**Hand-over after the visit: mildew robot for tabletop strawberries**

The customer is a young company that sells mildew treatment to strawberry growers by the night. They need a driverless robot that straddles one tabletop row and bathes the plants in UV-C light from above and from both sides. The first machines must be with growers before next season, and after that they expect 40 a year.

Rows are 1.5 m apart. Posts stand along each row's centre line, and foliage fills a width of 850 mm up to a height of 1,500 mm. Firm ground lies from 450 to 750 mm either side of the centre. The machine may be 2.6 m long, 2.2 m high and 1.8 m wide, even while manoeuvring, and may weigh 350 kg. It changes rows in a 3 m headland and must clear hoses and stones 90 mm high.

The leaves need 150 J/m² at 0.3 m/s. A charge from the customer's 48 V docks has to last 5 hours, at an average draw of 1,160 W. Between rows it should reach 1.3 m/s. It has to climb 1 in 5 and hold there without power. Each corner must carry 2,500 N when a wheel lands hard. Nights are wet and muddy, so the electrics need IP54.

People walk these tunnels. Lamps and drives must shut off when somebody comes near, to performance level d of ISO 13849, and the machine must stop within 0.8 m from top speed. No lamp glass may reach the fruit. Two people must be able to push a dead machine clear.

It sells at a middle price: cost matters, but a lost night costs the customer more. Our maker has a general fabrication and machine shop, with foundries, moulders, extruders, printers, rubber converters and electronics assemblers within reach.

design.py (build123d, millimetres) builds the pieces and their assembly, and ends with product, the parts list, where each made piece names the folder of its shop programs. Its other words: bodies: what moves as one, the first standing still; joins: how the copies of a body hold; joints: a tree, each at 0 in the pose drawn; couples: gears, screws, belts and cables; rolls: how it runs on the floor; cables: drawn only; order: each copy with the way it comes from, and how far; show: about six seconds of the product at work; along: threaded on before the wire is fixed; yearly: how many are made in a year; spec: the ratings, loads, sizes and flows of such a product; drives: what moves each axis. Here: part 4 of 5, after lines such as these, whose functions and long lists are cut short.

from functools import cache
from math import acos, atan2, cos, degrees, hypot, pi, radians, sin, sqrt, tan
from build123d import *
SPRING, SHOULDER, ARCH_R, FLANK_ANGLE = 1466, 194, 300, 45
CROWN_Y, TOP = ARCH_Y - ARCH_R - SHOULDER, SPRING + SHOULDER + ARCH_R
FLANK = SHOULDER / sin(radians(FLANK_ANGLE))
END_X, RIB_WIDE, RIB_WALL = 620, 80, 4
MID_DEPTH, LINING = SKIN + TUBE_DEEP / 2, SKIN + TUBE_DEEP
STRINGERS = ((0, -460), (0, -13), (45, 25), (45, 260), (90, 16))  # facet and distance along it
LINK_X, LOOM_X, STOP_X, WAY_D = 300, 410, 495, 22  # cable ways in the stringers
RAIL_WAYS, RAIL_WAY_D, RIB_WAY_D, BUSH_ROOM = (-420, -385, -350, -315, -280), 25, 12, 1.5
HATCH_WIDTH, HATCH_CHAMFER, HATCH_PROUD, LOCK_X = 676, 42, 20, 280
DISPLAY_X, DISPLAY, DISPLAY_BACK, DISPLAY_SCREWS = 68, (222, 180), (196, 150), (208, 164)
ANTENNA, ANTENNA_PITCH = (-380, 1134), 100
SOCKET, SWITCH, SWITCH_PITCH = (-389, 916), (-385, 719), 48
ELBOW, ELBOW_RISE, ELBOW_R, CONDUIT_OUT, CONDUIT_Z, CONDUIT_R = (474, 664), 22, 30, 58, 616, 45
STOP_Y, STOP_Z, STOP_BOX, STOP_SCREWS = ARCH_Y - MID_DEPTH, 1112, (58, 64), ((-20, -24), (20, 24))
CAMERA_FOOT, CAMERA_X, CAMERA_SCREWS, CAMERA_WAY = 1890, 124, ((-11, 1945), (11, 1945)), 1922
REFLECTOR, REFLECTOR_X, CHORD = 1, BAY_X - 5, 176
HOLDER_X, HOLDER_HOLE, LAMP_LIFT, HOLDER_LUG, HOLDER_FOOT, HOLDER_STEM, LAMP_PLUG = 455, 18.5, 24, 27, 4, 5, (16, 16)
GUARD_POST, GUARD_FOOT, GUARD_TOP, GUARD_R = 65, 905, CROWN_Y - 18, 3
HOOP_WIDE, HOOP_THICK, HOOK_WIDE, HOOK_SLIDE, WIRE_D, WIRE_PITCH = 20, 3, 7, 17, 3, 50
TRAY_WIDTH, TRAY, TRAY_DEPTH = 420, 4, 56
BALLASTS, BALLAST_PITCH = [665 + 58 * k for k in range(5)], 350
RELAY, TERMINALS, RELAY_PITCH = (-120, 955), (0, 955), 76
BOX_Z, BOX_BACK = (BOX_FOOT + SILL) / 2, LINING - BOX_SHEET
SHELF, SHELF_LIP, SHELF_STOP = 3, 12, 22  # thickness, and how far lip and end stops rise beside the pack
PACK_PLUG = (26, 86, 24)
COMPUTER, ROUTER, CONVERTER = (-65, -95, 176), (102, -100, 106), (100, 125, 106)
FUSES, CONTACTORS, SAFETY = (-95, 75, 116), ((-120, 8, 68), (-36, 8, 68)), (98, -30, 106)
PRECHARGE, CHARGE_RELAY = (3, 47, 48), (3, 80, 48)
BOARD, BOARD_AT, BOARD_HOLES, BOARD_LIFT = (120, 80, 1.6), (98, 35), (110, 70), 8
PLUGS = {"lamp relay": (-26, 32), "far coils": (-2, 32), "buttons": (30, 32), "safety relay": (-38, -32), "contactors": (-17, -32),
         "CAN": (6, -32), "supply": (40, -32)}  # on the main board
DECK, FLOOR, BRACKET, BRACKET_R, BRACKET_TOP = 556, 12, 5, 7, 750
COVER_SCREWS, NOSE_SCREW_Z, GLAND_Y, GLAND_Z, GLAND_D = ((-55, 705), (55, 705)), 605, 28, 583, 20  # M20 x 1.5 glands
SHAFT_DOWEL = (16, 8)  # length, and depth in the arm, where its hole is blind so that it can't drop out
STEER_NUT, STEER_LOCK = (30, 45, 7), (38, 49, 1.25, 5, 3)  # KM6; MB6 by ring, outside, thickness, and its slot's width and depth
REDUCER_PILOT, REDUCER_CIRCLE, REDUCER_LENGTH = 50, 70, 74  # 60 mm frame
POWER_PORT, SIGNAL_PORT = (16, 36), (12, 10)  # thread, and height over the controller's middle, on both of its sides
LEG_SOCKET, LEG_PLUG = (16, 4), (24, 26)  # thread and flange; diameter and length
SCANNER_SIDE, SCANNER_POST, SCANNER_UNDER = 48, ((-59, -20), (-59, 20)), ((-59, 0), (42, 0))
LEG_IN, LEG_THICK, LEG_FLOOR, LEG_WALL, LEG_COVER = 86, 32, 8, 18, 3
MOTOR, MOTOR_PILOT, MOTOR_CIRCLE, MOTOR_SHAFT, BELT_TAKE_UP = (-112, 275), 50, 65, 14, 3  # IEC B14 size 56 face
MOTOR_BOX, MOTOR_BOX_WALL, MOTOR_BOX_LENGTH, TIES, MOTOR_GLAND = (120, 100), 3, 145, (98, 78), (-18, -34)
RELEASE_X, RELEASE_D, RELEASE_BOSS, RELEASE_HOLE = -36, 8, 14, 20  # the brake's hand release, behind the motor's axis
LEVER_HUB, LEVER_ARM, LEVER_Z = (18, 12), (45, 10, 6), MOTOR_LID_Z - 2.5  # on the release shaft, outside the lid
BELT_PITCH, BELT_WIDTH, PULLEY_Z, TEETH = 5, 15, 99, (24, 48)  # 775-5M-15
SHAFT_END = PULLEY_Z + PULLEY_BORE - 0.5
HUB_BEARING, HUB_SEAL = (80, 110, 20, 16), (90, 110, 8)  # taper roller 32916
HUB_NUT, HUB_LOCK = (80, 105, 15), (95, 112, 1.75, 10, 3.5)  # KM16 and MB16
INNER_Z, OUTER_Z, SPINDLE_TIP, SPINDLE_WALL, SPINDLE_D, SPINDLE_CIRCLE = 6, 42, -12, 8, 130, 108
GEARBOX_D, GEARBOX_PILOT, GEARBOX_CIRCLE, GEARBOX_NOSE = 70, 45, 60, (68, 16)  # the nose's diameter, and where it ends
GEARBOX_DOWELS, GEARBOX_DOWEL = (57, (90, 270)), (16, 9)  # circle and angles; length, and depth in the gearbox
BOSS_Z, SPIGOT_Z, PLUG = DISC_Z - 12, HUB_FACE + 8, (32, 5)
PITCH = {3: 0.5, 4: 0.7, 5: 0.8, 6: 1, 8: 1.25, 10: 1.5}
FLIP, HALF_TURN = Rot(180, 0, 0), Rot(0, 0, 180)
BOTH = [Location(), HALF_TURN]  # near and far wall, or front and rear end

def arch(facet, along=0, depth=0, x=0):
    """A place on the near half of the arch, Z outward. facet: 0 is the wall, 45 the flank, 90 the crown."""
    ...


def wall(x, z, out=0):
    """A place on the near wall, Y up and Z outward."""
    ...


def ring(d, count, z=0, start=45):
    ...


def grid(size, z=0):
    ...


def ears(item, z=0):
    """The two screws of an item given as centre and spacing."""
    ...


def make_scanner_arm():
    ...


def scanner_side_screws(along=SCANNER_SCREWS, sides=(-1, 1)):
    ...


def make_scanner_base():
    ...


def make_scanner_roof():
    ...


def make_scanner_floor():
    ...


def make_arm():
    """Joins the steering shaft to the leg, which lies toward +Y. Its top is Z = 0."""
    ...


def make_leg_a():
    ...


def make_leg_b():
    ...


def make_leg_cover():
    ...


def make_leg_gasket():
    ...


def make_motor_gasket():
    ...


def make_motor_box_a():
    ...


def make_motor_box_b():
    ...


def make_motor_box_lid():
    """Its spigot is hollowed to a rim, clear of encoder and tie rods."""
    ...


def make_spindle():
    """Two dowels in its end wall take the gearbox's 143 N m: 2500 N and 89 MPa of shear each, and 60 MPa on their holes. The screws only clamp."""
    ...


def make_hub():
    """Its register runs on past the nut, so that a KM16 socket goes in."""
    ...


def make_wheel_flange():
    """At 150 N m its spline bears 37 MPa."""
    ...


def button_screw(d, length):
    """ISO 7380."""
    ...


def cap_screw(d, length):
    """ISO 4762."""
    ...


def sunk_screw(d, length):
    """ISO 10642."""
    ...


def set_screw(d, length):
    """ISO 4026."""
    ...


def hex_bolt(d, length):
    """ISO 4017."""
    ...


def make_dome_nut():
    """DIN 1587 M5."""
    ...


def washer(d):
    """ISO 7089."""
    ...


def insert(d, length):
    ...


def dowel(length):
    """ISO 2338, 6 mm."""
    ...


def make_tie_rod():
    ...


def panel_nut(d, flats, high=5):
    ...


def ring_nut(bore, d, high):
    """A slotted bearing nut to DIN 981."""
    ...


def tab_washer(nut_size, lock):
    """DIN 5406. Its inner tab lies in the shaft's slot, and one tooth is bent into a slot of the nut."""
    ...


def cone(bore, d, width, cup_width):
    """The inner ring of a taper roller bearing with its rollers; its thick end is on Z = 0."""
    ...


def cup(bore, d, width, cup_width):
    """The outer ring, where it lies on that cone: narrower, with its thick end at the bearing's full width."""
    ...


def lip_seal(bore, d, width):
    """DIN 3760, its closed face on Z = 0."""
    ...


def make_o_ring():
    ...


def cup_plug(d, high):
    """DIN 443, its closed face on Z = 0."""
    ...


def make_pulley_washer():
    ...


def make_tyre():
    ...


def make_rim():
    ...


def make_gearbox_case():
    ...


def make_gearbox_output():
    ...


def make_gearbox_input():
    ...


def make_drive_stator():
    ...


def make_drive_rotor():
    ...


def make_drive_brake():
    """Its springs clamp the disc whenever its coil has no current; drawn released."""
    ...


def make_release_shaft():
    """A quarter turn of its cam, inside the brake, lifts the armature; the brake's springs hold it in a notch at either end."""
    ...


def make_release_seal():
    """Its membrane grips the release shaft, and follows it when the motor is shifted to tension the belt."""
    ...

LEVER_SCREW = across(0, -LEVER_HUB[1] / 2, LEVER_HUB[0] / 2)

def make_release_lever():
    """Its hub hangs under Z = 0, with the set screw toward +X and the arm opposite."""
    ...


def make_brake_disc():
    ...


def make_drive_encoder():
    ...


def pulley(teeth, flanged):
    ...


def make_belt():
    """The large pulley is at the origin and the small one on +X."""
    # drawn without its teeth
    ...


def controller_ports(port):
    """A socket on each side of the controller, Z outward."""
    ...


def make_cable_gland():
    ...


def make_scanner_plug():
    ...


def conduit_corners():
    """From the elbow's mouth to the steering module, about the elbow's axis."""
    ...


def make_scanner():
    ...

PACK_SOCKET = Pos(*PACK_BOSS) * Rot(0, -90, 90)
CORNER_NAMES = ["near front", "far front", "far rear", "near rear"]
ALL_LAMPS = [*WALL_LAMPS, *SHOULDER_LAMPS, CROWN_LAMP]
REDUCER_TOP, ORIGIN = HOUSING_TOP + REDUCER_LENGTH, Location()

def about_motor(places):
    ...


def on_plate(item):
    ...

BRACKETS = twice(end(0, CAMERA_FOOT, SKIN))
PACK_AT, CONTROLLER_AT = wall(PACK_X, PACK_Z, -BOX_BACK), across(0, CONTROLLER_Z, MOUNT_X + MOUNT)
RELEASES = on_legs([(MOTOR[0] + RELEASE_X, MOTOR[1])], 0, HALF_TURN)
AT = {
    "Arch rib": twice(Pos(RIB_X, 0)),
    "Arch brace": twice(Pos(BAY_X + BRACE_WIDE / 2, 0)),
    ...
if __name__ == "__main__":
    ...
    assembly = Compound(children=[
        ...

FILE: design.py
        *[p * make_arm() for p in AT["Arm"]],  # Arm
        *[p * cap_screw(8, 20) for p in AT["Arm screw"]],  # Arm screw
        *[p * dowel(SHAFT_DOWEL[0]) for p in AT["Shaft dowel"]],  # Shaft dowel
        *[p * dowel(20) for p in AT["Leg dowel"]],  # Leg dowel
        *[p * make_leg_a() for p in AT["Leg A"]],  # Leg A
        *[p * make_leg_b() for p in AT["Leg B"]],  # Leg B
        *[p * cap_screw(8, 35) for p in AT["Leg screw"]],  # Leg screw
        *[p * make_leg_gasket() for p in AT["Leg gasket"]],  # Leg gasket
        *[p * make_leg_cover() for p in AT["Leg cover"]],  # Leg cover
        *[p * button_screw(4, 12) for p in AT["Leg cover screw"]],  # Leg cover screw
        *[p * make_drive_stator() for p in AT["Drive stator"]],  # Drive stator
        *[p * make_drive_rotor() for p in AT["Drive rotor"]],  # Drive rotor
        *[p * make_drive_brake() for p in AT["Drive brake"]],  # Drive brake
        *[p * make_brake_disc() for p in AT["Brake disc"]],  # Brake disc
        *[p * make_drive_encoder() for p in AT["Drive encoder"]],  # Drive encoder
        *[p * make_release_shaft() for p in AT["Release shaft"]],  # Release shaft
        *[p * make_release_seal() for p in AT["Release seal"]],  # Release seal
        *[p * make_release_lever() for p in AT["Release lever"]],  # Release lever
        *[p * set_screw(4, 5) for p in AT["Lever screw"]],  # Lever screw
        *[p * washer(5) for p in AT["Drive motor washer"]],  # Drive motor washer
        *[p * button_screw(5, 16) for p in AT["Drive motor screw"]],  # Drive motor screw
        *[p * pulley(TEETH[0], True) for p in AT["Motor pulley"]],  # Motor pulley
        *[p * pulley(TEETH[1], False) for p in AT["Gearbox pulley"]],  # Gearbox pulley
        *[p * make_pulley_washer() for p in AT["Pulley washer"]],  # Pulley washer
        *[p * sunk_screw(5, 12) for p in AT["Pulley screw"]],  # Pulley screw
        *[p * make_belt() for p in AT["Belt"]],  # Belt
        *[p * make_motor_box_a() for p in AT["Motor box A"]],  # Motor box A
        *[p * make_motor_box_b() for p in AT["Motor box B"]],  # Motor box B
        *[p * make_motor_gasket() for p in AT["Motor gasket"]],  # Motor gasket
        *[p * make_motor_box_lid() for p in AT["Motor box lid"]],  # Motor box lid
        *[p * make_tie_rod() for p in AT["Tie rod"]],  # Tie rod
        *[p * make_dome_nut() for p in AT["Dome nut"]],  # Dome nut
        *[p * make_cable_gland() for p in AT["Motor gland"]],  # Motor gland
        *[p * panel_nut(20, 24) for p in AT["Gland nut"]],  # Gland nut
        *[p * make_spindle() for p in AT["Spindle"]],  # Spindle
        *[p * button_screw(8, 16) for p in AT["Spindle screw"]],  # Spindle screw
        *[p * make_gearbox_case() for p in AT["Gearbox case"]],  # Gearbox case
        *[p * make_gearbox_output() for p in AT["Gearbox output"]],  # Gearbox output
        *[p * make_gearbox_input() for p in AT["Gearbox input"]],  # Gearbox input
        *[p * dowel(GEARBOX_DOWEL[0]) for p in AT["Gearbox dowel"]],  # Gearbox dowel
        *[p * sunk_screw(5, 16) for p in AT["Gearbox screw"]],  # Gearbox screw
        *[p * make_hub() for p in AT["Hub"]],  # Hub
        *[p * cone(*HUB_BEARING) for p in AT["Hub cone"]],  # Hub cone
        *[p * cup(*HUB_BEARING) for p in AT["Hub cup"]],  # Hub cup
        *[p * lip_seal(*HUB_SEAL) for p in AT["Hub seal"]],  # Hub seal
        *[p * tab_washer(HUB_NUT, HUB_LOCK) for p in AT["Hub tab washer"]],  # Hub tab washer
        *[p * ring_nut(*HUB_NUT) for p in AT["Hub nut"]],  # Hub nut
        *[p * make_wheel_flange() for p in AT["Wheel flange"]],  # Wheel flange
        *[p * make_o_ring() for p in AT["O-ring"]],  # O-ring
        *[p * cup_plug(*PLUG) for p in AT["Hub plug"]],  # Hub plug
        *[p * sunk_screw(5, 25) for p in AT["Flange screw"]],  # Flange screw
        *[p * make_rim() for p in AT["Rim"]],  # Rim
        *[p * make_tyre() for p in AT["Tyre"]],  # Tyre
        *[p * washer(10) for p in AT["Wheel washer"]],  # Wheel washer
        *[p * hex_bolt(10, 20) for p in AT["Wheel bolt"]],  # Wheel bolt
        *[p * make_scanner_arm() for p in AT["Scanner arm"]],  # Scanner arm
        *[p * button_screw(6, 16) for p in AT["Scanner arm screw"]],  # Scanner arm screw
        *[p * make_scanner_base() for p in AT["Scanner base"]],  # Scanner base
        *[p * insert(5, 8) for p in AT["Ledge insert"]],  # Ledge insert
        *[p * button_screw(5, 16) for p in AT["Ledge screw"]],  # Ledge screw
        *[p * insert(4, 6) for p in AT["Post insert"]],  # Post insert
        *[p * make_scanner() for p in AT["Scanner"]],  # Scanner
        *[p * button_screw(5, 25) for p in AT["Scanner screw"]],  # Scanner screw
        *[p * make_scanner_roof() for p in AT["Scanner roof"]],  # Scanner roof
        *[p * make_scanner_floor() for p in AT["Scanner floor"]],  # Scanner floor
        *[p * button_screw(4, 8) for p in AT["Roof screw"]],  # Roof screw
        *[p * make_scanner_plug() for p in AT["Scanner plug"]],  # Scanner plug
    ])

# ---------------------------------------------------------------- the product

WHITE, RED, BLACK, RUBBER, BRIGHT = "white paint", "#c8141e paint", "black plastic", "black rubber", "polished aluminium"
STAINLESS, ZINC, STEEL, GREY = "stainless steel", "zinc steel", "steel", "light grey plastic"
SHEET, BAR, TUBE, INOX, EPDM = "aluminium 5052-H32", "aluminium 6061-T6", "aluminium 6063-T6", "stainless steel 304", "rubber EPDM"

MADE = {
    "Arch rib": (BAR, WHITE),
    "Arch brace": (BAR, WHITE),
    "Side rail": (BAR, WHITE),
    "Rib cap": (BAR, WHITE),
    "Rib doubler": (BAR, WHITE),
    "Stub": (BAR, WHITE),
    "Stub sleeve": (BAR, "aluminium"),
    "Fork shim": (SHEET, "aluminium"),
    "Stringer": (BAR, WHITE),
    "Ballast tray": (SHEET, WHITE),
    "Battery box": (SHEET, WHITE),
    "Box band": (SHEET, WHITE),
    "Pack shelf": (SHEET, WHITE),
    "Lid post": (BAR, "aluminium"),
    "Electronics plate": (SHEET, "aluminium"),
    "Main board": ("FR4", "green plastic"),
    "Pack strap": (INOX, STAINLESS),
    "Battery lid": ("ASA", "white plastic"),
    "Wall reflector": (SHEET, BRIGHT),
    "Shoulder reflector": (SHEET, BRIGHT),
    "Crown reflector": (SHEET, BRIGHT),
    "Guard hoop": (INOX, STAINLESS),
    "Guard wire": (INOX, STAINLESS),
    "Near skin": (SHEET, WHITE),
    "Far skin": (SHEET, WHITE),
    "Crown plate": (SHEET, WHITE),
    "End cap": (SHEET, WHITE),
    "Drip rail": (SHEET, WHITE),
    "Service hatch": (SHEET, WHITE),
    "Control plate": (SHEET, WHITE),
    "Blank plate": (SHEET, WHITE),
    "Switch visor": (SHEET, RED),
    "Camera bracket": ("PA12", RED),
    "Mouth strip": (SHEET, WHITE),
    "Side flap": (EPDM, RUBBER),
    "Flap strip": (SHEET, "black paint"),
    "Head flap": (EPDM, RUBBER),
    "Head strip": (SHEET, "black paint"),
    "Shield bracket": (SHEET, WHITE),
    "Shield": ("PC", "clear"),
    "Corner block": (BAR, WHITE),
    "Steering back": (SHEET, RED),
    "Steering floor": (SHEET, RED),
    "Gland plate": (SHEET, RED),
    "Steering cover": (SHEET, WHITE),
    "Steering housing": (BAR, RED),
    "Seal cap": (BAR, RED),
    "Cup spacer": (BAR, "aluminium"),
    "Steering shaft": ("alloy steel 42CrMo4", ZINC),
    "Home target": ("mild steel S235", ZINC),
    "Controller bracket": (SHEET, "aluminium"),
    "Arm": (BAR, WHITE),
    "Leg A": (BAR, WHITE),
    "Leg B": (BAR, WHITE),
    "Leg gasket": (EPDM, RUBBER),
    "Leg cover": (SHEET, WHITE),
    "Motor box A": (TUBE, WHITE),
    "Motor box B": (TUBE, WHITE),
    "Motor gasket": (EPDM, RUBBER),
    "Motor box lid": (BAR, WHITE),
    "Spindle": ("steel C45", ZINC),
    "Hub": (BAR, "aluminium"),
    "Wheel flange": ("aluminium 7075-T6", "aluminium"),
    "Scanner arm": (SHEET, "aluminium"),
    "Scanner base": ("PA12", BLACK),
    "Scanner roof": (SHEET, "black paint"),
    "Scanner floor": (SHEET, "yellow paint"),
}
STANDARD = {
    "CLINCH M4": ["Drip nut", "Holder nut", "Head nut", "Shield nut", "Cover nut", "Panel nut"],
    "CLINCH M6": ["Strap nut", "Lock nut"],
    "DIN1587 M5": ["Dome nut"],
    "INSERT M4x6": ["Post insert"],
    "INSERT M5x8": ["Ledge insert"],
    "ISO7040 M10": ["Cross nut"],
    "ISO7040 M8": ["Box nut"],
    "ISO10642 M4x20": ["Camera screw"],
    "ISO10642 M5x12": ["Pulley screw"],
    "ISO10642 M5x16": ["Gearbox screw"],
    "ISO10642 M5x25": ["Flange screw"],
    "ISO2338 6x16": ["Gearbox dowel", "Shaft dowel"],
    "ISO2338 6x20": ["Leg dowel"],
    "ISO4017 M10x20": ["Wheel bolt"],
    "ISO4026 M4x5": ["Lever screw"],
    "ISO4762 M10x70": ["Cross bolt"],
    "ISO4762 M4x16": ["Steering motor screw"],
    "ISO4762 M4x6": ["Unit screw", "Near unit screw"],
    "ISO4762 M5x20": ["Reducer screw"],
    "ISO4762 M6x40": ["Housing screw"],
    "ISO4762 M8x20": ["Box bolt", "Arm screw"],
    "ISO4762 M8x35": ["Leg screw"],
    "ISO7089 M10": ["Wheel washer", "Cross washer"],
    "ISO7089 M4": ["Shield washer"],
    "ISO7089 M5": ["Drive motor washer"],
    "ISO7089 M8": ["Box washer"],
    "ISO7380 M3x6": ["Board screw"],
    "ISO7380 M4x10": ["Guard screw", "Crown screw", "Antenna screw", "Tab screw", "Cover screw", "Stop screw"],
    "ISO7380 M4x12": ["Head screw", "Leg cover screw"],
    "ISO7380 M4x16": ["Switch screw", "Camera bracket screw"],
    "ISO7380 M4x8": ["Tray screw", "Reflector screw", "Skin screw", "Cap screw", "Drip screw", "Display screw", "Mouth screw", "Controller screw", "Roof screw", "Shield screw",
                     "Flap screw", "Holder screw", "Panel screw"],
    "ISO7380 M5x12": ["Mount screw"],
    "ISO7380 M5x16": ["Drive motor screw", "Ledge screw"],
    "ISO7380 M5x25": ["Scanner screw"],
    "ISO7380 M5x8": ["Plate screw", "Sill screw"],
    "ISO7380 M6x10": ["Strap screw"],
    "ISO7380 M6x16": ["Post screw", "Lid screw", "Scanner arm screw"],
    "ISO7380 M8x16": ["Block screw", "Spindle screw"],
    "ORING 116x2": ["O-ring"],
    "ROD M5x160": ["Tie rod"],
}


def thread(male, d, pitch, place, length):
    """A thread that runs down Z from its place."""
    return {"male": male, "d": d, "pitch": pitch, "from": list(place.position), "to": list((place * Pos(0, 0, -length)).position)}


def taps(d, places, length):
    return [thread(False, d, PITCH[d], p, length) for p in places]


def stem(d, pitch, length):
    return [thread(True, d, pitch, ORIGIN, length)]


def nut(d, pitch, high=5):
    return [thread(False, d, pitch, Pos(0, 0, high), high)]


DRIVE_MOTOR = "brushless DC motor 48 V 500 W 3000 rpm with Hall sensors, 1024 pulse encoder and spring-applied brake 1.5 N m 8 W with latching, monitored hand release"
STEERING_MOTOR = "brushless DC motor 48 V 150 W 3000 rpm with Hall sensors and gear-counting multi-turn absolute encoder"
GEARBOX, REDUCER = "two-stage planetary gearbox 70 mm 21:1 with splined shaft and doweled face", "two-stage planetary reducer 60 mm 60:1 with splined shaft, 55 N m rated, 100 N m peak"
WHEEL, STOP = "wheel with lugged tyre on an 8 inch steel rim", "emergency stop button 24 V 3 A with two break contacts in its box, IP66"
SCREEN, BUTTON = "touch display 8 inch 12 V 6 W", "push button 22 mm 24 V 1 A"

# what it is sold as, finish, material, grams, threads
BOUGHT = {
    "Grommet": ("open grommet 22 x 4", RUBBER, EPDM, 1.5),
    "Rail plug": ("blind grommet 18 x 5", RUBBER, EPDM, 3),
    "Rail bush": ("snap-in cable bush 25 x 40", BLACK, "PA6", 5),
    "Rib bush": ("snap-in cable bush 12 x 80", BLACK, "PA6", 4),
    "Ballast": ("electronic ballast 48 V DC for two 30 W tubes, with isolated outputs that shut off on an open circuit or earth fault, potted, IP65", "white paint", "steel", 330),
    "Lamp relay": ("sealed DC relay 48 V 30 A, coil 12 V 2 W, IP67", BLACK, "PA6", 120),
    "Lamp terminals": ("fused terminal box 48 V 5 x 3 A, IP65", GREY, "PA6", 90),
    "Computer": ("fanless computer 12 V 25 W with CAN", "dark grey paint", "aluminium", 1200),
    "Fuse block": ("fuse block 58 V with 80 A main fuse, branch fuses, and a live and a switched bus bar under a cover", BLACK, "PA6", 260),
    "Contactor": ("DC contactor 48 V 100 A with mirror contact and stud boots, coil 12 V 5 W", BLACK, "PA6", 350),
    "Precharge unit": ("precharge relay with resistor 22 ohm 25 W and thermal cut-out, coil 12 V 1 W", "aluminium", "aluminium", 55),
    "Safety relay": ("configurable safety relay 12 V 5 W with six two-channel inputs, two safe outputs, two field-set links and safe CAN, PL d", "yellow plastic", "PA6", 220),
    "Charge relay": ("sealed DC relay 60 V 40 A, coil 12 V 2 W", BLACK, "PA6", 70),
    "Converter": ("DC converter 48 V to 12 V 100 W", "aluminium", "aluminium", 280),
    "Router": ("4G router with Ethernet switch 12 V 6 W", "dark blue paint", "aluminium", 290),
    "Inertial unit": ("inertial sensor 12 V 1 W", "orange paint", "aluminium", 110),
    "Board spacer": ("hexagon spacer M3 x 8, male and female", "brass", "brass", 1.5, stem(3, 0.5, 4.5) + taps(3, [Pos(0, 0, BOARD_LIFT)], 6)),
    "Battery pack": ("lithium-ion battery pack 48 V 70 Ah with protection, thermistors, CAN, and a precharged disconnect on an enable loop", "dark grey plastic", "ABS", 24000, taps(6, [PACK_SOCKET], 10)),
    "Pack plug": ("touch-proof two-pole battery plug 60 V 120 A with signal pins", "orange plastic", "PA6", 80, stem(6, 1, 8)),
    "Lid seal": ("edge trim for 3 mm with a soft hollow EPDM sponge bead 11 high", RUBBER, "foam", 190),
    "Lid washer": ("sealing washer M6 x 18 with bonded EPDM", STAINLESS, INOX, 2.5),
    "Box seal": ("polyurethane adhesive sealant", "white plastic", "polyurethane", 50),
    "Rail seal": ("polyurethane adhesive sealant, short bead", "white plastic", "polyurethane", 15),
    "Crown seal": ("polyurethane adhesive sealant, spread", "white plastic", "polyurethane", 80),
    "Box drain": ("snap-in drain and breather 12 x 3", RUBBER, EPDM, 1.5),
    "Pack pad": ("self-adhesive sponge strip 40 x 6", RUBBER, "foam", 8),
    "Guard post": ("hexagon spacer M4 x 65, male and female", STAINLESS, INOX, 21, stem(4, 0.7, 6) + taps(4, [Pos(0, 0, GUARD_POST)], 8)),
    "Guard stud": ("flat head shoulder screw M4, shoulder 6 x 3.5", STAINLESS, INOX, 3.5, stem(4, 0.7, 6)),
    "Lamp holder": ("lamp holder G13 with gland ring and M12 socket, 500 V, IP67", "white plastic", "PBT", 42, [thread(False, 12, 1, Pos(0, 0, -HOLDER_STEM) * FLIP, 8)]),
    "Lamp plug": ("keyed M12 plug 630 V 2 A, IP67", BLACK, "PA6", 6, stem(12, 1, 7)),
    "UV tube": ("UV-C lamp T8 G13 30 W, shatterproof in an FEP sleeve", "clear", "glass", 165),
    "Hatch seal": ("sponge seal strip 10 x 25", RUBBER, "foam", 60),
    "Plate seal": ("sponge seal strip 10 x 25, short length", RUBBER, "foam", 52),
    "Hatch lock": ("square-key captive lock screw M6 with sealing ring", STAINLESS, INOX, 32, [thread(True, 6, 1, Pos(0, 0, -HATCH_PROUD), 8)]),
    "Display": (SCREEN, BLACK, "ABS", 750, taps(4, [p * FLIP for p in grid(DISPLAY_SCREWS)], 7.5)),
    "Display glass": (SCREEN, "#4a5a70 plastic", "glass", 95),
    "Button body": (BUTTON, BLACK, "PA6", 24, stem(22, 1, 14)),
    "Button cap": (BUTTON, "white plastic", "PA6", 2),
    "Selector": ("selector switch 22 mm 24 V 1 A", BLACK, "PA6", 28, stem(22, 1, 14)),
    "Button nut": ("panel nut M22 x 1", BLACK, "PA6", 2, nut(22, 1)),
    "Antenna": ("4G and WLAN antenna", BLACK, "ASA", 120, taps(4, [Pos(0, side * ANTENNA_PITCH / 2) * FLIP for side in (-1, 1)], 10)),
    "Charge socket": ("panel socket 60 V 32 A with cap, two short pilot pins and two break contacts that the plug opens", "#1560d0 plastic", "PA6", 70, stem(32, 1.5, 20)),
    "Socket nut": ("panel nut M32 x 1.5", BLACK, "PA6", 4, nut(32, 1.5)),
    "Switch handle": ("cam switch handle with front plate, lockable", BLACK, "PA6", 45),
    "Switch body": ("three-pole cam switch 60 V 20 A, enclosed, IP65", GREY, "PA6", 110, taps(4, ears((0, 0, SWITCH_PITCH)), 12)),
    "Conduit elbow": ("conduit elbow M25 for 28 mm", BLACK, "PA6", 48, stem(25, 1.5, 12)),
    "Elbow nut": ("panel nut M25 x 1.5", BLACK, "PA6", 3, nut(25, 1.5)),
    "Conduit": ("corrugated conduit 28 mm", "#2c2e33 plastic", "PA6", 25),
    "Conduit fitting": ("straight conduit fitting M25 for 28 mm", BLACK, "PA6", 22, stem(25, 1.5, 12)),
    "Blanking plug": ("blanking plug M25", BLACK, "PA6", 8, stem(25, 1.5, 12)),
    "Fitting nut": ("thin lock nut M25 x 1.5", BLACK, "PA6", 3, nut(25, 1.5)),
    "Stop base": (STOP, GREY, "PC", 50),
    "Stop lid": (STOP, "yellow plastic", "PC", 110),
    "Stop mushroom": (STOP, "red plastic", "PC", 15),
    "Camera": ("USB camera 5 V 2 W, IP65", "#24262b paint", "aluminium", 90, taps(4, [Pos(x, 12, CAMERA_X) * Rot(90, 0, 0) for x in (-14, 14)], 10)),
    "Steering seal": ("shaft lip seal 42 x 55 x 7", RUBBER, "rubber NBR", 11),
    "Steering cone": ("taper roller bearing 32007", STEEL, STEEL, 150),
    "Steering cup": ("taper roller bearing 32007", STEEL, STEEL, 75),
    "Upper cone": ("taper roller bearing 32006", STEEL, STEEL, 115),
    "Upper cup": ("taper roller bearing 32006", STEEL, STEEL, 55),
    "Shaft plug": ("cup plug DIN 443, 22", ZINC, STEEL, 5),
    "Target key": ("parallel key DIN 6885 A 5 x 5 x 12", STEEL, STEEL, 2.1),
    "Steering tab washer": ("tab washer MB6", STEEL, STEEL, 8),
    "Steering nut": ("bearing nut KM6, M30 x 1.5", STEEL, STEEL, 43, nut(STEER_NUT[0], 1.5, STEER_NUT[2])),
    "Home sensor": ("inductive sensor M12 10 to 30 V", "nickel", "brass", 25, [thread(True, 12, 1, FLIP, 13)]),
    "Reducer case": (REDUCER, "dark grey paint", STEEL, 750, taps(4, ring(REDUCER_CIRCLE, 4, REDUCER_LENGTH, 0), 12)),
    "Reducer output": (REDUCER, STEEL, STEEL, 300),
    "Reducer input": (REDUCER, STEEL, STEEL, 80),
    "Steering stator": (STEERING_MOTOR, "black paint", STEEL, 650),
    "Steering rotor": (STEERING_MOTOR, STEEL, STEEL, 230),
    "Steering encoder": (STEERING_MOTOR, BLACK, "PA6", 40),
    "Controller": ("two-channel brushless motor controller 60 V 2 x 30 A with CAN, brake output, safe torque off, and safe speed and position, IP65",
                   "dark grey paint", "aluminium", 300, [thread(False, port[0], 1, p, 9) for port in (POWER_PORT, SIGNAL_PORT) for p in controller_ports(port)]),
    "Power plug": ("keyed M16 plug 60 V 45 A, IP67", BLACK, "PA6", 14, stem(POWER_PORT[0], 1, 7)),
    "Signal plug": ("keyed M12 plug 30 V 2 A, IP67", BLACK, "PA6", 6, stem(SIGNAL_PORT[0], 1, 7)),
    "Leg socket": ("hybrid panel socket 60 V 30 A in an M20 body, IP67", BLACK, "PA6", 16, stem(GLAND_D, 1.5, 12) + [thread(False, LEG_SOCKET[0], 1, Pos(0, 0, LEG_SOCKET[1]), 8)]),
    "Leg plug": ("keyed hybrid plug 60 V 30 A with cable grip, IP67", BLACK, "PA6", 22, stem(LEG_SOCKET[0], 1, 7)),
    "Motor gland": ("cable gland M20 with sealing ring", BLACK, "PA6", 12, stem(20, 1.5, 9)),
    "Gland nut": ("panel nut M20 x 1.5", BLACK, "PA6", 2, nut(20, 1.5)),
    "Service socket": ("M12 panel socket in an M20 body", "nickel", "brass", 30, stem(20, 1.5, 12) + [thread(False, 12, 1, Pos(0, 0, 7), 9)]),
    "Scanner plug": ("M12 plug", BLACK, "PA6", 15, [thread(True, 12, 1, Pos(0, 0, 7), 7)]),
    "Scanner": ("2D safety laser scanner 270 degrees 12 V 8 W with Ethernet, 32 selectable field sets and two protective-field outputs", BLACK, "PC", 300,
                taps(5, [p * Pos(0, 0, 31 - SCANNER_SIDE) for p in scanner_side_screws()], 10)),
    "Drive stator": (DRIVE_MOTOR, "black paint", STEEL, 2100, taps(5, ring(MOTOR_CIRCLE, 4, LEG_IN), 10)),

    "Drive rotor": (DRIVE_MOTOR, STEEL, STEEL, 850, taps(5, [Pos(0, 0, SHAFT_END)], 10)),
    "Drive brake": (DRIVE_MOTOR, ZINC, STEEL, 380),
    "Brake disc": (DRIVE_MOTOR, "dark grey plastic", "phenolic laminate", 15),
    "Drive encoder": (DRIVE_MOTOR, BLACK, "PA6", 50),
    "Release shaft": (DRIVE_MOTOR, STAINLESS, INOX, 19),
    "Release seal": ("membrane grommet 20 x 3 for an 8 mm shaft", RUBBER, EPDM, 2),
    "Release lever": ("hand lever 45 mm for an 8 mm shaft", "black paint", "aluminium", 13, taps(4, [LEVER_SCREW], (LEVER_HUB[0] - RELEASE_D) / 2)),
    "Motor pulley": ("toothed pulley 24-5M-15 with keyway", STEEL, STEEL, 115),
    "Gearbox pulley": ("toothed pulley 48-5M-15 with keyway", "aluminium", "aluminium", 150),
    "Pulley washer": ("countersunk shaft end washer 22 for M5", ZINC, STEEL, 9),
    "Belt": ("toothed belt 775-5M-15", RUBBER, "rubber CR", 45),
    "Gearbox case": (GEARBOX, "dark grey paint", STEEL, 1150, taps(5, [p * FLIP for p in ring(GEARBOX_CIRCLE, 4, SPINDLE_TIP + SPINDLE_WALL)], 11)),
    "Gearbox output": (GEARBOX, STEEL, STEEL, 650),
    "Gearbox input": (GEARBOX, STEEL, STEEL, 150, taps(5, [Pos(0, 0, SHAFT_END)], 10)),
    "Hub cone": ("taper roller bearing 32916", STEEL, STEEL, 360),
    "Hub cup": ("taper roller bearing 32916", STEEL, STEEL, 200),
    "Hub seal": ("shaft lip seal 90 x 110 x 8", RUBBER, "rubber NBR", 40),
    "Hub tab washer": ("tab washer MB16", STEEL, STEEL, 46),
    "Hub nut": ("bearing nut KM16, M80 x 2", STEEL, STEEL, 400, nut(HUB_NUT[0], 2, HUB_NUT[2])),
    "Hub plug": ("cup plug DIN 443, 32", ZINC, STEEL, 9),
    "Rim": (WHEEL, RED, STEEL, 2200),
    "Tyre": (WHEEL, RUBBER, "rubber NR", 3400),
}

pieces = {name: {"folder": name.lower().replace(" ", "_"), "material": material, "finish": finish} for name, (material, finish) in MADE.items()}
pieces |= {name: {"bought": size, **({"finish": STAINLESS} if size[:3] in ("ISO", "DIN", "ROD", "CLI") else {})} for size, names in STANDARD.items() for name in names}
pieces |= {name: dict(zip(("bought", "finish", "material", "grams", "threads"), row)) for name, row in BOUGHT.items()}
pieces["Leg cover screw"]["finish"] = "blackened steel"
pieces["Gearbox screw"]["finish"] = "blackened steel"  # class 10.9
pieces["Conduit"]["flexible"] = True
for name, hand in (("Leg A", -1), ("Leg B", 1)):
    pieces[name]["threads"] = taps(5, [Pos(x, -hand * y, LEG_IN) * FLIP for x, y in about_motor(grid(TIES))], LEG_FLOOR)


def each(*names):
    """All copies of these pieces."""
    return [f"{name}-{k + 1}" for name in names for k in range(len(AT[name]))]


def share(k, parts, *names):
    """Of each piece, the copies that belong to wall, end or corner k."""
    return [copy for name in names for copy in each(name)[k * len(AT[name]) // parts:(k + 1) * len(AT[name]) // parts]]


def half(k, *names):
    return share(k, 2, *names)


def quarter(k, *names):
    return share(k, 4, *names)


def one_hand(k, name):
    return f"{name} {'AB'[k % 2]}-{k // 2 + 1}"


def place_of(copy):
    name, number = copy.rsplit("-", 1)
    return AT[name][int(number) - 1]


def direction(place, local=(0, 0, 1)):
    return [round(v, 5) for v in (place * Pos(*local)).position - place.position]


def pairs(copies, hosts, how):
    """Joins equal shares of the copies to each host."""
    return [[copy, hosts[k * len(hosts) // len(copies)], how] for k, copy in enumerate(copies)]


SKINS, LEGS = ["Near skin-1", "Far skin-1"], [one_hand(k, "Leg") for k in range(4)]
REFLECTOR_OF = [host for k in range(2) for host in [f"Wall reflector-{k + 1}"] * 10 + [f"Shoulder reflector-{k + 1}"] * 8 + ["Crown reflector-1"] * 2]

# All screws of the corners and of the battery boxes' backs are set in a sealing thread locker; no join is listed for it
joins = [
    # TIG fillets in the frame, the battery boxes and the steering brackets; resistance welds where the guards' wires cross their hoops
    *[[copy, rib, "weld"] for copy in each("Side rail", "Stringer") for rib in each("Arch rib")],
    *pairs(each("Rib cap"), each("Arch rib"), "weld"),
    *pairs(each("Rib doubler"), each("Arch rib"), "weld"),
    *pairs(each("Stub"), each("Rib doubler"), "weld"),
    *pairs(each("Arch brace"), each("Arch rib"), "weld"),
    *pairs(each("Ballast tray"), each("Side rail"), "weld"),
    *pairs(each("Ballast tray"), each("Stringer")[::len(STRINGERS)], "weld"),
    *pairs(each("Box band"), each("Battery box"), "weld"),
    *pairs(each("Pack shelf"), each("Battery box"), "weld"),
    *pairs(each("Steering floor"), each("Steering back"), "weld"),
    *pairs(each("Gland plate"), each("Steering floor"), "weld"),
    *pairs(each("Gland plate"), each("Steering back"), "weld"),
    *[[wire, hoop, "weld"] for k in range(2) for wire in half(k, "Guard wire") for hoop in half(k, "Guard hoop")],
    *pairs(each("Strap nut"), each("Battery box"), "press"),
    *pairs(each("Drip nut"), SKINS, "press"),
    *pairs(each("Lock nut"), SKINS, "press"),
    *pairs(each("Holder nut"), REFLECTOR_OF, "press"),
    *pairs(each("Head nut"), each("Head strip"), "press"),
    *pairs(each("Shield nut"), each("Shield bracket"), "press"),
    *pairs(each("Cover nut"), each("Steering cover"), "press"),
    *pairs(each("Panel nut"), each("Control plate"), "press"),
    *[join for name in ("Ledge insert", "Post insert") for join in pairs(each(name), each("Scanner base"), "press")],  # knurled, and melted in hot
    *pairs(each("Rail bush"), each("Side rail"), "snap"),
    *pairs(each("Rail plug"), each("Side rail"), "snap"),
    *pairs(each("Rib bush"), each("Arch rib"), "snap"),
    *pairs(each("Grommet"), each("Stringer"), "snap"),
    *pairs(each("Box drain"), each("Box band"), "snap"),
    *pairs(each("Release seal"), each("Motor box lid"), "snap"),
    *pairs(each("Stub sleeve"), each("Stub"), "glue"),
    *pairs(each("Lid seal"), each("Battery lid"), "glue"),
    *[join for hosts in (each("Box band"), each("Battery box"), SKINS) for join in pairs(each("Box seal"), hosts, "glue")],
    *[join for hosts in (each("Battery box"), each("Side rail")) for join in pairs(each("Rail seal"), hosts, "glue")],
    *[["Crown seal-1", host, "glue"] for host in (*SKINS, "Crown plate-1")],
    *pairs(each("Pack pad"), each("Pack strap"), "glue"),
    *pairs(each("Hatch seal"), each("Service hatch"), "glue"),
    *pairs(each("Plate seal"), each("Control plate", "Blank plate"), "glue"),
    *pairs(each("Conduit"), each("Conduit elbow"), "clamp"),
    *pairs(each("Conduit"), [f"Conduit fitting-{k}" for k in (1, 4, 3, 2)], "clamp"),
    *pairs(each("Steering seal"), each("Seal cap"), "press"),
    *pairs(each("Steering cone"), each("Steering shaft"), "press"),
    *pairs(each("Shaft plug"), each("Steering shaft"), "press"),
    *pairs(each("Gearbox dowel"), each("Gearbox case"), "press"),
    *pairs(each("Shaft dowel"), each("Arm"), "press"),
    *pairs(each("Leg dowel"), each("Arm"), "press"),
    *pairs(each("Hub cup"), each("Hub"), "press"),
    *pairs(each("Hub seal"), each("Hub"), "press"),
    *pairs(each("Hub plug"), each("Wheel flange"), "press"),
]

bodies, joints, couples, drives = {"arch": []}, [], [], []
for k, (corner, name) in enumerate(zip(AT["Steering back"], CORNER_NAMES)):
    axle, motor, n = list(AT["Spindle"][k].position), list(AT["Drive rotor"][k].position), k + 1
    bodies[f"{name} leg"] = [LEGS[k], one_hand(k, "Motor box"), *quarter(
        k, "Steering shaft", "Shaft plug", "Steering cone", "Upper cone", "Target key", "Home target", "Steering tab washer", "Steering nut", "Reducer output", "Arm", "Arm screw",
        "Shaft dowel", "Leg dowel", "Leg screw", "Leg gasket", "Leg cover", "Leg cover screw", "Drive stator", "Drive brake", "Drive encoder", "Drive motor washer",
        "Drive motor screw", "Belt", "Motor gasket", "Motor box lid", "Release seal", "Tie rod", "Dome nut", "Motor gland", "Gland nut", "Spindle", "Spindle screw",
        "Gearbox case", "Gearbox dowel", "Gearbox screw", "Hub cone", "Hub tab washer", "Hub nut")]
    bodies[f"{name} wheel"] = quarter(k, "Tyre", "Rim", "Hub", "Hub cup", "Hub seal", "Wheel flange", "O-ring", "Hub plug", "Flange screw", "Gearbox output", "Wheel washer", "Wheel bolt")
    bodies[f"{name} steering rotor"] = quarter(k, "Steering rotor", "Reducer input")
    bodies[f"{name} gearbox input"] = quarter(k, "Gearbox input", "Gearbox pulley") + quarter(k, "Pulley washer", "Pulley screw")[1::2]
    bodies[f"{name} drive rotor"] = quarter(k, "Drive rotor", "Brake disc", "Motor pulley") + quarter(k, "Pulley washer", "Pulley screw")[0::2]
    bodies[f"{name} brake release"] = quarter(k, "Release shaft", "Release lever", "Lever screw")
    upright = {"type": "hinge", "on": "arch", "axis": [0, 0, 1]}
    level = {"type": "hinge", "on": f"{name} leg", "axis": [0, 1, 0]}
    joints += [
        {"name": f"{name} steering", "moves": f"{name} leg", "at": list((corner * Pos(0, 0, DECK)).position), "range": [-180, 180], **upright},
        {"name": f"{name} steering rotor", "moves": f"{name} steering rotor", "at": list((corner * Pos(0, 0, REDUCER_TOP)).position), **upright},
        {"name": f"{name} wheel", "moves": f"{name} wheel", "at": axle, **level},
        {"name": f"{name} gearbox input", "moves": f"{name} gearbox input", "at": axle, **level},
        {"name": f"{name} drive rotor", "moves": f"{name} drive rotor", "at": motor, **level},
        {"name": f"{name} brake release", "moves": f"{name} brake release", "at": list(RELEASES[k].position), "type": "hinge", "on": f"{name} leg",
         "axis": direction(corner, (0, -1, 0)), "range": [0, 90], "holds_by": [f"Drive brake-{n}", f"Release shaft-{n}"]},
    ]
    couples += [
        {"follows": f"{name} steering rotor", "drive": f"{name} steering", "ratio": 60, "between": [f"Reducer input-{n}", f"Reducer output-{n}"], "unit": True},
        {"follows": f"{name} gearbox input", "drive": f"{name} wheel", "ratio": 21, "between": [f"Gearbox input-{n}", f"Gearbox output-{n}"], "unit": True},
        {"follows": f"{name} drive rotor", "drive": f"{name} gearbox input", "between": [f"Motor pulley-{n}", f"Gearbox pulley-{n}"], "belt": f"Belt-{n}"},
    ]
    # Steering: 0.48 N m x 60 x 0.94. Wheel: 1.6 N m x 2 x 21 x 0.9.
    # Without power each brake holds 63 N m at its wheel: 1290 N in all, which stops it from top speed in 0.3 m and holds it on a slope of 1 in 3.
    # With the four levers turned up the brakes are off, and the gearing runs back: about 220 N pushes a dead robot on firm ground. A tow strap goes round the stubs.
    drives += [
        {"joint": f"{name} steering", "by": [f"Steering stator-{n}", f"Steering rotor-{n}"], "rated": 27, "peak": 90, "speed": 90, "brake": False},
        {"joint": f"{name} wheel", "by": [f"Drive stator-{n}", f"Drive rotor-{n}"], "rated": 60, "peak": 150, "speed": 430, "brake": True},
    ]


# ---- Order of assembly

def put(copies, way, travel):
    return [{"put": copies, "from": list(way), "travel": travel}]


def drop(copies, travel=30, local=(0, 0, 1)):
    """Copies that come in along their own axis, a step for each direction."""
    ways = {}
    for copy in copies:
        ways.setdefault(tuple(direction(place_of(copy), local)), []).append(copy)
    return [step for way, some in ways.items() for step in put(some, way, travel)]


def lift(copies, travel=30):
    return drop(copies, travel, (0, 0, -1))


def unit(copies, travel, local=(0, 0, 1)):
    """The parts of one bought unit, in one step."""
    return put(copies, direction(place_of(copies[0]), local), travel)


def first(*copies):
    return [{"put": list(copies)}]


def laid(copies, how):
    return [{"put": [copy], "in_place": how} for copy in copies]


def group(name, steps, way, travel):
    return [{"group": name, "steps": steps}, *put([f"@{name}"], way, travel)]


def corner_steps(k):
    """A steering module with its drive module, built on the bench."""
    def q(*names):
        return quarter(k, *names)

    name, leg_side, inboard = CORNER_NAMES[k], direction(AT["Spindle"][k]), direction(AT["Spindle"][k], (0, 0, -1))
    ahead, above, below = direction(AT["Steering back"][k], (1, 0, 0)), (0, 0, 1), (0, 0, -1)
    outer, inner = zip(q("Hub cone"), q("Hub cup"))
    shaft = [*first(*q("Steering shaft")), *drop(q("Shaft plug"), 10), *group(f"{name} cap", first(*q("Seal cap")) + lift(q("Steering seal"), 10), above, 110),
             *put(q("Steering cone", "Steering cup"), above, 90), *drop(q("Cup spacer"), 70), *put(q("Upper cone", "Upper cup"), above, 45), *drop(q("Target key"), 8),
             *drop(q("Home target")), *drop(q("Steering tab washer"), 15), *drop(q("Steering nut"))]
    hub = [*first(*q("Hub")), *put(list(outer), leg_side, 40), *put(q("Hub seal"), leg_side, 15), *put(list(inner), inboard, 50)]
    flange = [*first(*q("Wheel flange")), *lift(q("Hub plug"), 10), *laid(q("O-ring"), "opened")]
    gearbox = [*first(*q("Gearbox case", "Gearbox output", "Gearbox input")), *lift(q("Gearbox dowel"), 12)]
    spindle = [*first(*q("Spindle")), *group(f"{name} gearbox", gearbox, leg_side, 135), *drop(q("Gearbox screw")), *group(f"{name} hub", hub, inboard, 90),
               *drop(q("Hub tab washer"), 35), *drop(q("Hub nut"), 30), *group(f"{name} flange", flange, inboard, 35), *drop(q("Flange screw"))]
    box = [*first(one_hand(k, "Motor box")), *drop(q("Motor gland"), 12), *drop(q("Gland nut"), 7)]
    lid = [*first(*q("Motor box lid")), *lift(q("Release seal"), 8), *drop(q("Motor gasket")[1:], 8)]
    leg = [*first(LEGS[k]), *group(f"{name} spindle", spindle, inboard, 40), *drop(q("Spindle screw")),
           *unit(q("Drive stator", "Drive rotor", "Drive brake", "Brake disc", "Drive encoder", "Release shaft"), 40, (0, 0, -1)),
           *drop(q("Drive motor washer")), *drop(q("Drive motor screw")), *drop(q("Motor pulley")), *drop(q("Gearbox pulley")), *drop(q("Pulley washer"), 10), *drop(q("Pulley screw"), 14), *laid(q("Belt"), "wound"),
           *drop(q("Tie rod"), 12), *lift(q("Motor gasket")[:1], 170), *group(f"{name} motor box", box, inboard, 170), *group(f"{name} motor lid", lid, inboard, 25),
           *drop(q("Dome nut"), 10), *lift(q("Release lever"), 15), *drop(q("Lever screw"), 8)]
    arm = [*first(*q("Arm")), *drop(q("Shaft dowel"), 12), *drop(q("Leg dowel"), 14)]
    return [
        *first(*q("Steering back")), *put(q("Steering floor"), ahead, 105), *put(q("Gland plate"), above, 10),
        *drop(q("Corner block"), 10), *drop(q("Block screw"), 18), *drop(q("Conduit fitting", "Blanking plug"), 14), *drop(q("Fitting nut"), 9),
        *put(q("Steering housing"), below, 80), *group(f"{name} shaft", shaft, below, 90), *drop(q("Housing screw"), 42), *drop(q("Home sensor"), 15),
        *unit(q("Reducer case", "Reducer output", "Reducer input"), 130), *drop(q("Reducer screw"), 22),
        *unit(q("Steering stator", "Steering rotor", "Steering encoder"), 70), *drop(q("Steering motor screw"), 18),
        {"put": q("Controller bracket"), "path": [[14 * v for v in ahead], [0, 0, 60]]}, *drop(q("Mount screw"), 14), *drop(q("Controller"), 30), *drop(q("Controller screw"), 10),
        *drop(q("Power plug", "Signal plug"), 10), *drop(q("Leg socket", "Service socket"), 14), *drop(q("Leg plug"), 10),
        *group(f"{name} arm", arm, below, 15), *drop(q("Arm screw"), 22), {"group": f"{name} leg", "steps": leg},
        {"put": [f"@{name} leg"], "path": [[14 * v for v in leg_side], [0, 0, -120]]}, *drop(q("Leg screw"), 38),
        *put(q("Leg gasket"), leg_side, 10), *put(q("Leg cover"), leg_side, 10), *drop(q("Leg cover screw"), 14),
        *put(q("Rim", "Tyre"), inboard, 170), *drop(q("Wheel washer"), 10), *drop(q("Wheel bolt"), 28),
    ]


OUTWARD, INWARD, AHEAD = [(0, -1, 0), (0, 1, 0)], [(0, 1, 0), (0, -1, 0)], [(1, 0, 0), (-1, 0, 0)]
order = [*first("Arch rib-1"), *put(["Arch brace-1"], AHEAD[1], 50), *put(each("Side rail", "Stringer"), AHEAD[1], 20), *drop(each("Ballast tray"), 70),
         *group("rear rib", first("Arch rib-2") + put(["Arch brace-2"], AHEAD[0], 50), AHEAD[1], 20), *lift(each("Rib cap"), 10), *drop(each("Rib doubler"), 20),
         *drop(each("Stub"), 20, (1, 0, 0)), *drop(each("Stub sleeve"), 45), *drop(each("Grommet"), 8), *drop(each("Rail bush"), 46),
         *[step for copy in each("Rib bush") for step in drop([copy], 120)]]
for k in range(2):
    box = [*first(*half(k, "Battery box")), *drop(half(k, "Box band"), 60), *put(half(k, "Pack shelf"), OUTWARD[k], 70), *drop(half(k, "Strap nut"), 5), *drop(half(k, "Box drain"), 8),
           *drop(half(k, "Lid post"), 70), *drop(half(k, "Post screw"), 18)]
    units = [*half(k, "Computer", "Fuse block", "Contactor", "Precharge unit", "Converter"), *(each("Inertial unit") if k else each("Router", "Safety relay", "Charge relay"))]
    plate_steps = [*first(*half(k, "Electronics plate")), *drop(units), *drop(half(k, "Unit screw"), 10)]
    plate_steps += [*drop(each("Near unit screw", "Board spacer"), 10), *drop(each("Main board"), 20), *drop(each("Board screw"), 8)] if k == 0 else []
    order += [*group(f"box {k + 1}", box, (0, 0, -1), 20), *drop(half(k, "Box washer"), 45), *drop(half(k, "Box bolt"), 62), *drop(half(k, "Box nut"), 18), *drop(half(k, "Rail plug"), 10),
              *laid(half(k, "Rail seal"), "poured"), *group(f"electronics {k + 1}", plate_steps, OUTWARD[k], 100), *drop(half(k, "Plate screw"), 10),
              *drop(half(k, "Ballast", "Lamp relay", "Lamp terminals"), 60), *drop(half(k, "Tray screw"), 10)]
for k, name in enumerate(CORNER_NAMES):
    order += [*group(f"{name} corner", corner_steps(k), AHEAD[k // 2], 60), *put(quarter(k, "Fork shim"), (0, 0, 1), 45),
              *drop(quarter(k, "Cross bolt"), 72), *drop(quarter(k, "Cross washer"), 16), *drop(quarter(k, "Cross nut"), 16)]
for host in dict.fromkeys(sorted(REFLECTOR_OF, key=lambda name: name[0] != "S")):
    own = [clinch for clinch, on in zip(each("Holder nut"), REFLECTOR_OF) if on == host]
    order += group(host.lower(), [*first(host), *drop(own, 5)], direction(place_of(own[len(own) // 2]), (0, 0, -1)), 40)
order += drop(each("Reflector screw", "Guard post"), 10)
for k, tube in enumerate(each("UV tube")):
    ends = share(k, len(AT["UV tube"]), "Lamp holder")
    order += group(tube.lower(), first(tube) + drop(ends, 45, (1, 0, 0)), direction(place_of(ends[0])), 70)
order += [*drop(each("Holder screw"), 60), *drop(each("Lamp plug"), 10), *drop(each("Guard stud"), 8)]
for k in range(2):
    wires = half(k, "Guard wire")
    order += [{"group": f"guard {k + 1}", "steps": [*first(wires[0]), *put(half(k, "Guard hoop"), OUTWARD[k], 10), *lift(wires[1:], 10)]},
              {"put": [f"@guard {k + 1}"], "path": [[HOOK_SLIDE * v for v in AHEAD[1 - k]], [40 * v for v in direction(BOTH[k] * arch(FLANK_ANGLE) * FLIP)]]}, *drop(half(k, "Guard screw"), 12)]
for k in range(2):
    steps = [*first(SKINS[k]), *drop(half(k, "Drip nut", "Lock nut"), 5), *drop(half(k, "Conduit elbow"), 14), *drop(half(k, "Elbow nut"), 12), *drop(half(k, "Drip rail")), *drop(half(k, "Drip screw"), 10)]
    if k == 0:
        steps += [*drop(each("Antenna", "Charge socket", "Switch visor")), *drop(each("Antenna screw", "Socket nut"), 22), *lift(each("Switch body")), *drop(each("Switch handle"), 20), *drop(each("Switch screw"), 20)]
    order += [*group(f"skin {k + 1}", steps, OUTWARD[k], 150), *drop(half(k, "Skin screw", "Sill screw"), 12), *laid(half(k, "Box seal"), "poured")]
order += [*laid(each("Crown seal"), "poured"), *drop(each("Crown plate")), *drop(each("Crown screw"), 12), *laid(each("Conduit"), "threaded")]
for k, name in enumerate(CORNER_NAMES):
    order += [*group(f"{name} cover", first(*quarter(k, "Steering cover")) + drop(quarter(k, "Cover nut"), 5), (0, 0, 1), 260), *drop(quarter(k, "Cover screw"), 60),
              *unit(quarter(k, "Stop base", "Stop lid", "Stop mushroom"), 20), *drop(quarter(k, "Stop screw"), 110),
              {"put": quarter(k, "Mouth strip"), "path": [[120 * v for v in INWARD[k in (1, 2)]], [400 * v for v in AHEAD[k // 2]]]}, *drop(quarter(k, "Mouth screw"), 180),
              *put(quarter(k, "Side flap"), AHEAD[k // 2], 50), *put(quarter(k, "Flap strip"), AHEAD[k // 2], 50), *drop(quarter(k, "Flap screw"), 12)]
for k in range(2):
    steps = [*first(*half(k, "End cap")), *lift(half(k, "Head flap")), *group(f"head strip {k + 1}", first(*half(k, "Head strip")) + drop(half(k, "Head nut"), 5), AHEAD[1 - k], 20)]
    for bracket, clinch in zip(half(k, "Shield bracket"), half(k, "Shield nut")):
        steps += group(bracket.lower(), first(bracket) + drop([clinch], 5), AHEAD[k], 20)
    camera = [*first(*half(k, "Camera bracket")), *put(half(k, "Camera"), (0, 0, 1), 20), *drop(half(k, "Camera screw"), 22)]
    order += [*group(f"end cap {k + 1}", steps + drop(half(k, "Head screw"), 14), AHEAD[k], 40), *drop(half(k, "Cap screw"), 10),
              *put(half(k, "Shield"), AHEAD[k], 80), *drop(half(k, "Shield washer"), 5), *drop(half(k, "Shield screw", "Tab screw"), 12),
              *group(f"camera {k + 1}", camera, AHEAD[k], 20), *drop(half(k, "Camera bracket screw"), 18)]
controls = [*first("Control plate-1"), *drop(each("Panel nut"), 5), *drop(each("Panel screw"), 10), *unit(each("Display", "Display glass"), 40), *drop(each("Display screw"), 10),
            *[step for pair in zip(each("Button body"), each("Button cap")) for step in unit(list(pair), 40)], *drop(each("Selector"), 40), *drop(each("Button nut"), 36)]
for k, plate_steps in enumerate((controls, first("Blank plate-1"))):
    order += [*group(f"plate {k + 1}", plate_steps + lift(half(k, "Plate seal"), 40), OUTWARD[k], 50),
              *group(f"hatch {k + 1}", first(*half(k, "Service hatch")) + lift(half(k, "Hatch seal")), OUTWARD[k], 30), *drop(half(k, "Hatch lock")),
              {"put": half(k, "Battery pack"), "path": [[0, 0, SHELF_LIP + 3], [150 * v for v in OUTWARD[k]]]}, *drop(half(k, "Pack plug"), 12)]
    for j, strap in enumerate(half(k, "Pack strap")):
        order += group(strap.lower(), first(strap) + lift(quarter(2 * k + j, "Pack pad"), 140), OUTWARD[k], 140)
    order += [*drop(half(k, "Strap screw"), 14), *group(f"lid {k + 1}", first(*half(k, "Battery lid")) + laid(half(k, "Lid seal"), "wound"), OUTWARD[k], 90),
              *drop(half(k, "Lid washer"), 5), *drop(half(k, "Lid screw"), 18)]
for k in range(2):
    scanner = [*first(*half(k, "Scanner base")), *drop(half(k, "Ledge insert", "Post insert"), 10), *drop(half(k, "Scanner"), 40), *drop(half(k, "Scanner screw"), 28),
               *drop(half(k, "Scanner arm"), 10), *drop(half(k, "Ledge screw"), 18), *drop(half(k, "Scanner roof")), *lift(half(k, "Scanner floor")), *drop(half(k, "Roof screw"), 10)]
    order += [*drop(half(k, "Scanner plug"), 10), *group(f"scanner {k + 1}", scanner, OUTWARD[k], 150), *drop(half(k, "Scanner arm screw"), 18)]


BEND, AISLE = 3.4, -25  # bend radius in diameters; depth at which leads cross a battery box
# In the walls and boxes the looms are tied every 150; the ties and the slack at the lamp plugs are not drawn
LIVE, SIGNAL = "red rubber", "grey plastic"
LOOP_X, LOOP_Z = 285, 400  # the free loop to a leg is 575 long from plug to gland: at half a turn either way it still bends no tighter than three diameters
LANES = {"power": (622, 16), "CAN": (632, 14), "scanner": (639, 16), "field": (646, 16), "display": (620, 42), "buttons": (629, 42), "stops": (637, 42)}  # height and depth under the ballasts


def inside(x, z, depth=MID_DEPTH):
    return wall(x, z, -depth).position


def moved(frame, corners):
    return [(moved(frame, c[:1])[0], c[1]) if isinstance(c, tuple) else (frame * Pos(c)).position for c in corners]


def rounded(corners, radius):
    """Points and headings along a path with round corners. A corner may be a pair: its point and its own radius."""
    points = [c[0] if isinstance(c, tuple) else c for c in corners]
    path = [(points[0], (points[1] - points[0]).normalized())]
    for a, b, c, corner in zip(points, points[1:], points[2:], corners[1:]):
        u, v, r = (b - a).normalized(), (c - b).normalized(), corner[1] if isinstance(corner, tuple) else radius
        angle = radians(u.get_angle(v))
        if angle < 0.002:
            continue
        r = max(r, 12 / angle)
        start, inward, steps = b - u * r * tan(angle / 2), (v - u * u.dot(v)).normalized(), int(angle / 0.8) + 1
        for t in [angle * k / steps for k in range(steps + 1)]:
            path.append((start + u * r * sin(t) + inward * r * (1 - cos(t)), u * cos(t) + inward * sin(t)))
    return path + [(points[-1], (points[-1] - points[-2]).normalized())]


def cable(d, corners, finish=RUBBER, frame=ORIGIN, leg=None, on_leg=0):
    """on_leg: how many of its last points turn with that leg."""
    path = rounded(moved(frame, corners), BEND * d)
    return {"d": d, "finish": finish,
            "through": [[leg if k >= len(path) - on_leg else "arch", [round(v, 2) for v in p], [round(v, 3) for v in way]] for k, (p, way) in enumerate(path)]}


def port(item, x, y, high, depth=AISLE):
    """A terminal of a unit in the battery box, and the corner in front of it."""
    at = (on_plate(item) * Pos(x, y, high)).position
    return [at, inside(at.X, at.Z, depth)]


def plug(name):
    return port(BOARD_AT, *PLUGS[name], BOARD_LIFT + BOARD[2])


def computer(k):
    return port(COMPUTER, 19 * (k - 3.5), 40, 51)


def router(k):
    return port(ROUTER, 20 * (k - 1.5), 15, 28)


def converter(k):
    return port(CONVERTER, 9 * (k - 4), -15, 26)


def fuse(k, depth=-42):
    return port(FUSES, 15 * (k - 2.5), -10, 31, depth)


def safety(k):
    """Upper row: rear stops, front stops, main board, near scanner. Lower row: charge socket, CAN, far scanner, supply."""
    return port(SAFETY, 21 * (k % 4 - 1.5), 10 - 20 * (k // 4), 41)


def stud(k, side, aside=0, depth=-42):
    return port(CONTACTORS[k], side * 13, aside, 62, depth)


def coil(k, dx=0):
    return port(CONTACTORS[k], dx, -18, 50)


def pack_lead(up, out=0):
    """Where a lead leaves the pack's plug."""
    return (PACK_AT * PACK_SOCKET * Pos(0, 0, PACK_PLUG[0])).position + Vector(0, -out, up)


def enable_lead(up):
    """From the pack's plug toward the way in the rail."""
    return [pack_lead(up, -6), pack_lead(up, -6) - Vector(40, 0, 0)]


def riser(way, angle, r=7.5):
    """Up through a way in the side rail, at a place on a ring about its centre."""
    # each bush is packed with duct putty round its cables; the putty is not drawn
    x, depth = RAIL_WAYS[way] + r * cos(radians(angle)), MID_DEPTH + r * sin(radians(angle))
    start = [inside(x, BOX_Z + FUSES[1] + 25, depth)] if way < 3 else [inside(x, 478, AISLE), inside(x, 530, depth)]
    return [*start, inside(x, 618, depth)]


def descent(way, angle, r=7.5):
    """Down through a way over the fuse block, and out in front of it."""
    top = riser(way, angle, r)[-1]
    return [top, top - Vector(0, 0, 88), inside(top.X, 478, AISLE)]


def lane(name, start, stop):
    return [inside(x, *LANES[name]) for x in (start, stop)]


def climb(x, dx=0, down=0, to=(90, CROWN_Y - 60)):
    """Up the arch through the grommets at x, as far as a facet and a distance along it."""
    stations = [(0, 965 - SPRING), (0, 1030 - SPRING), (0, 0), (22.5, 0), (45, 0), (45, FLANK), (67.5, 0), (90, 0), (90, 30)]
    return [arch(*s, MID_DEPTH + down, x + dx).position for s in [*[s for s in stations if s < (to[0], to[1] - 20)], to]]


def over(corners):
    """The same corners on the far wall, from the crown down."""
    return moved(HALF_TURN, corners)[::-1]


def to_module(side, up, aside=0):
    """From the wall's room through elbow and conduit into a steering module."""
    x, z = side * ELBOW[0], ELBOW[1] + up
    outside = [(inside(x + side * along, z + rise, aside - CONDUIT_OUT), CONDUIT_R) for along, rise in conduit_corners()[1:3]]
    return [inside(x + aside, z, 46), (inside(x + aside, z, aside - CONDUIT_OUT), ELBOW_R - aside), *outside]


def to_stop(side, down):
    """From the corner in the wall through the rib to a stop button's contacts."""
    return [inside(side * x, STOP_Z, MID_DEPTH + down) for x in (STOP_X, END_X + 12)]


def lamp_lead(k, side):
    facet, along, depth = ALL_LAMPS[k]
    z, turn, deep = BALLASTS[k // 2] + 16 * (k % 2) - 8, 2 * pi * k / 9, 6 * sin(2 * pi * k / 9)
    x, top = side * (BALLAST_PITCH / 2 + 85 - 5 * k), 940 if k == 0 else 948 - 4 * (k // 2) + 4 * (k % 2)
    rise = [inside(side * (BALLAST_PITCH / 2 - 8), z, 38), inside(x, z, 38), inside(x, top, 38)]
    loom = [inside(side * LOOM_X + 6 * cos(turn), top, MID_DEPTH + deep), *climb(side * LOOM_X, 6 * cos(turn), deep, (facet, along))[1:]] if k else []
    plug_end = depth + REFLECTOR - HOLDER_STEM - LAMP_PLUG[1]
    return cable(3, [*rise, *loom, *[arch(facet, along, d, side * HOLDER_X).position for d in (plug_end - 16, plug_end)]], "white plastic")


def wall_cables():
    """What the two walls have alike, drawn on the near one."""
    feed = riser(2, -90, 5.5)
    yield from (cable(8, [pack_lead(up, 3), *fuse(k, -52)[::-1]], finish) for up, k, finish in ((22, 5, LIVE), (-22, 4, RUBBER)))
    yield from (cable(8, a + b[::-1], LIVE) for a, b in ((fuse(1), stud(0, -1)), (stud(0, 1), stud(1, -1)), (stud(1, 1), fuse(2))))
    yield from (cable(3, stud(1, side, 7, AISLE) + port(PRECHARGE, side * 10, 0, 26)[::-1], LIVE) for side in (-1, 1))
    yield cable(4, coil(0, 5) + coil(1, -5)[::-1], SIGNAL)
    yield cable(3, coil(1, 5) + port(PRECHARGE, 0, 0, 26)[::-1], SIGNAL)
    yield cable(4, fuse(0, AISLE) + converter(2)[::-1], LIVE)
    yield cable(5, converter(0) + computer(7)[::-1])
    yield cable(5, converter(4) + router(3)[::-1])
    yield cable(4, computer(6) + router(0)[::-1], SIGNAL)
    yield cable(4, [pack_lead(-36, -6), inside(-200, BOX_Z - 25, -42), inside(-330, BOX_Z - 55, -42), computer(5)[0]], SIGNAL)
    yield cable(9, [feed[0], inside(feed[0].X, RELAY[1] + 8, 28), inside(RELAY[0] - 31, RELAY[1] + 8, 28)], LIVE)
    yield cable(9, [inside(RELAY[0] + 31, RELAY[1]), inside(TERMINALS[0] - 31, TERMINALS[1])], LIVE)
    for k, z in enumerate(BALLASTS):
        yield cable(4, [inside(10 * k - 20, TERMINALS[1] - 20, 10), inside(10 * k - 20, z, 10), inside(10 * k - 20, z, TRAY_DEPTH - TRAY - 28)])
    yield from (lamp_lead(k, side) for k in range(len(ALL_LAMPS)) for side in (-1, 1))
    camera = [(BRACKETS[1] * Pos(0, y, z)).position for y, z in ((CAMERA_WAY - CAMERA_FOOT, 16), (8, 32), (8, CAMERA_X - 30), (12, CAMERA_X - 18))]
    lift_off = [*computer(0), *riser(3, 180), inside(RAIL_WAYS[3] - 8, 790, 42), inside(-STOP_X - 4, 790, 36)]
    yield cable(5, [*lift_off, *climb(-STOP_X, -4, 4)[:-1], Vector(-STOP_X - 4, 0, CAMERA_WAY), *camera])


def along_wall(source, angle, name):
    """From the battery box toward the scanner on the same wall."""
    rise = riser(4, angle)[:-1]
    return [*source, *rise, inside(rise[-1].X, LANES[name][0], 24), *lane(name, -220, 400)]


def over_rear_crown(source):
    """From the near box toward the far scanner."""
    up = climb(-STOP_X, 4.5, 3)
    rise = [*riser(4, 0, 0), inside(RAIL_WAYS[4], 700), inside(RAIL_WAYS[4], 760, 10), inside(up[0].X, 760, 10), inside(up[0].X, 860, MID_DEPTH + 3)]
    return [*source, *rise, *up, *[Vector(p.X, -p.Y, p.Z) for p in (*up[::-1], inside(up[0].X, 760, MID_DEPTH + 3))]]
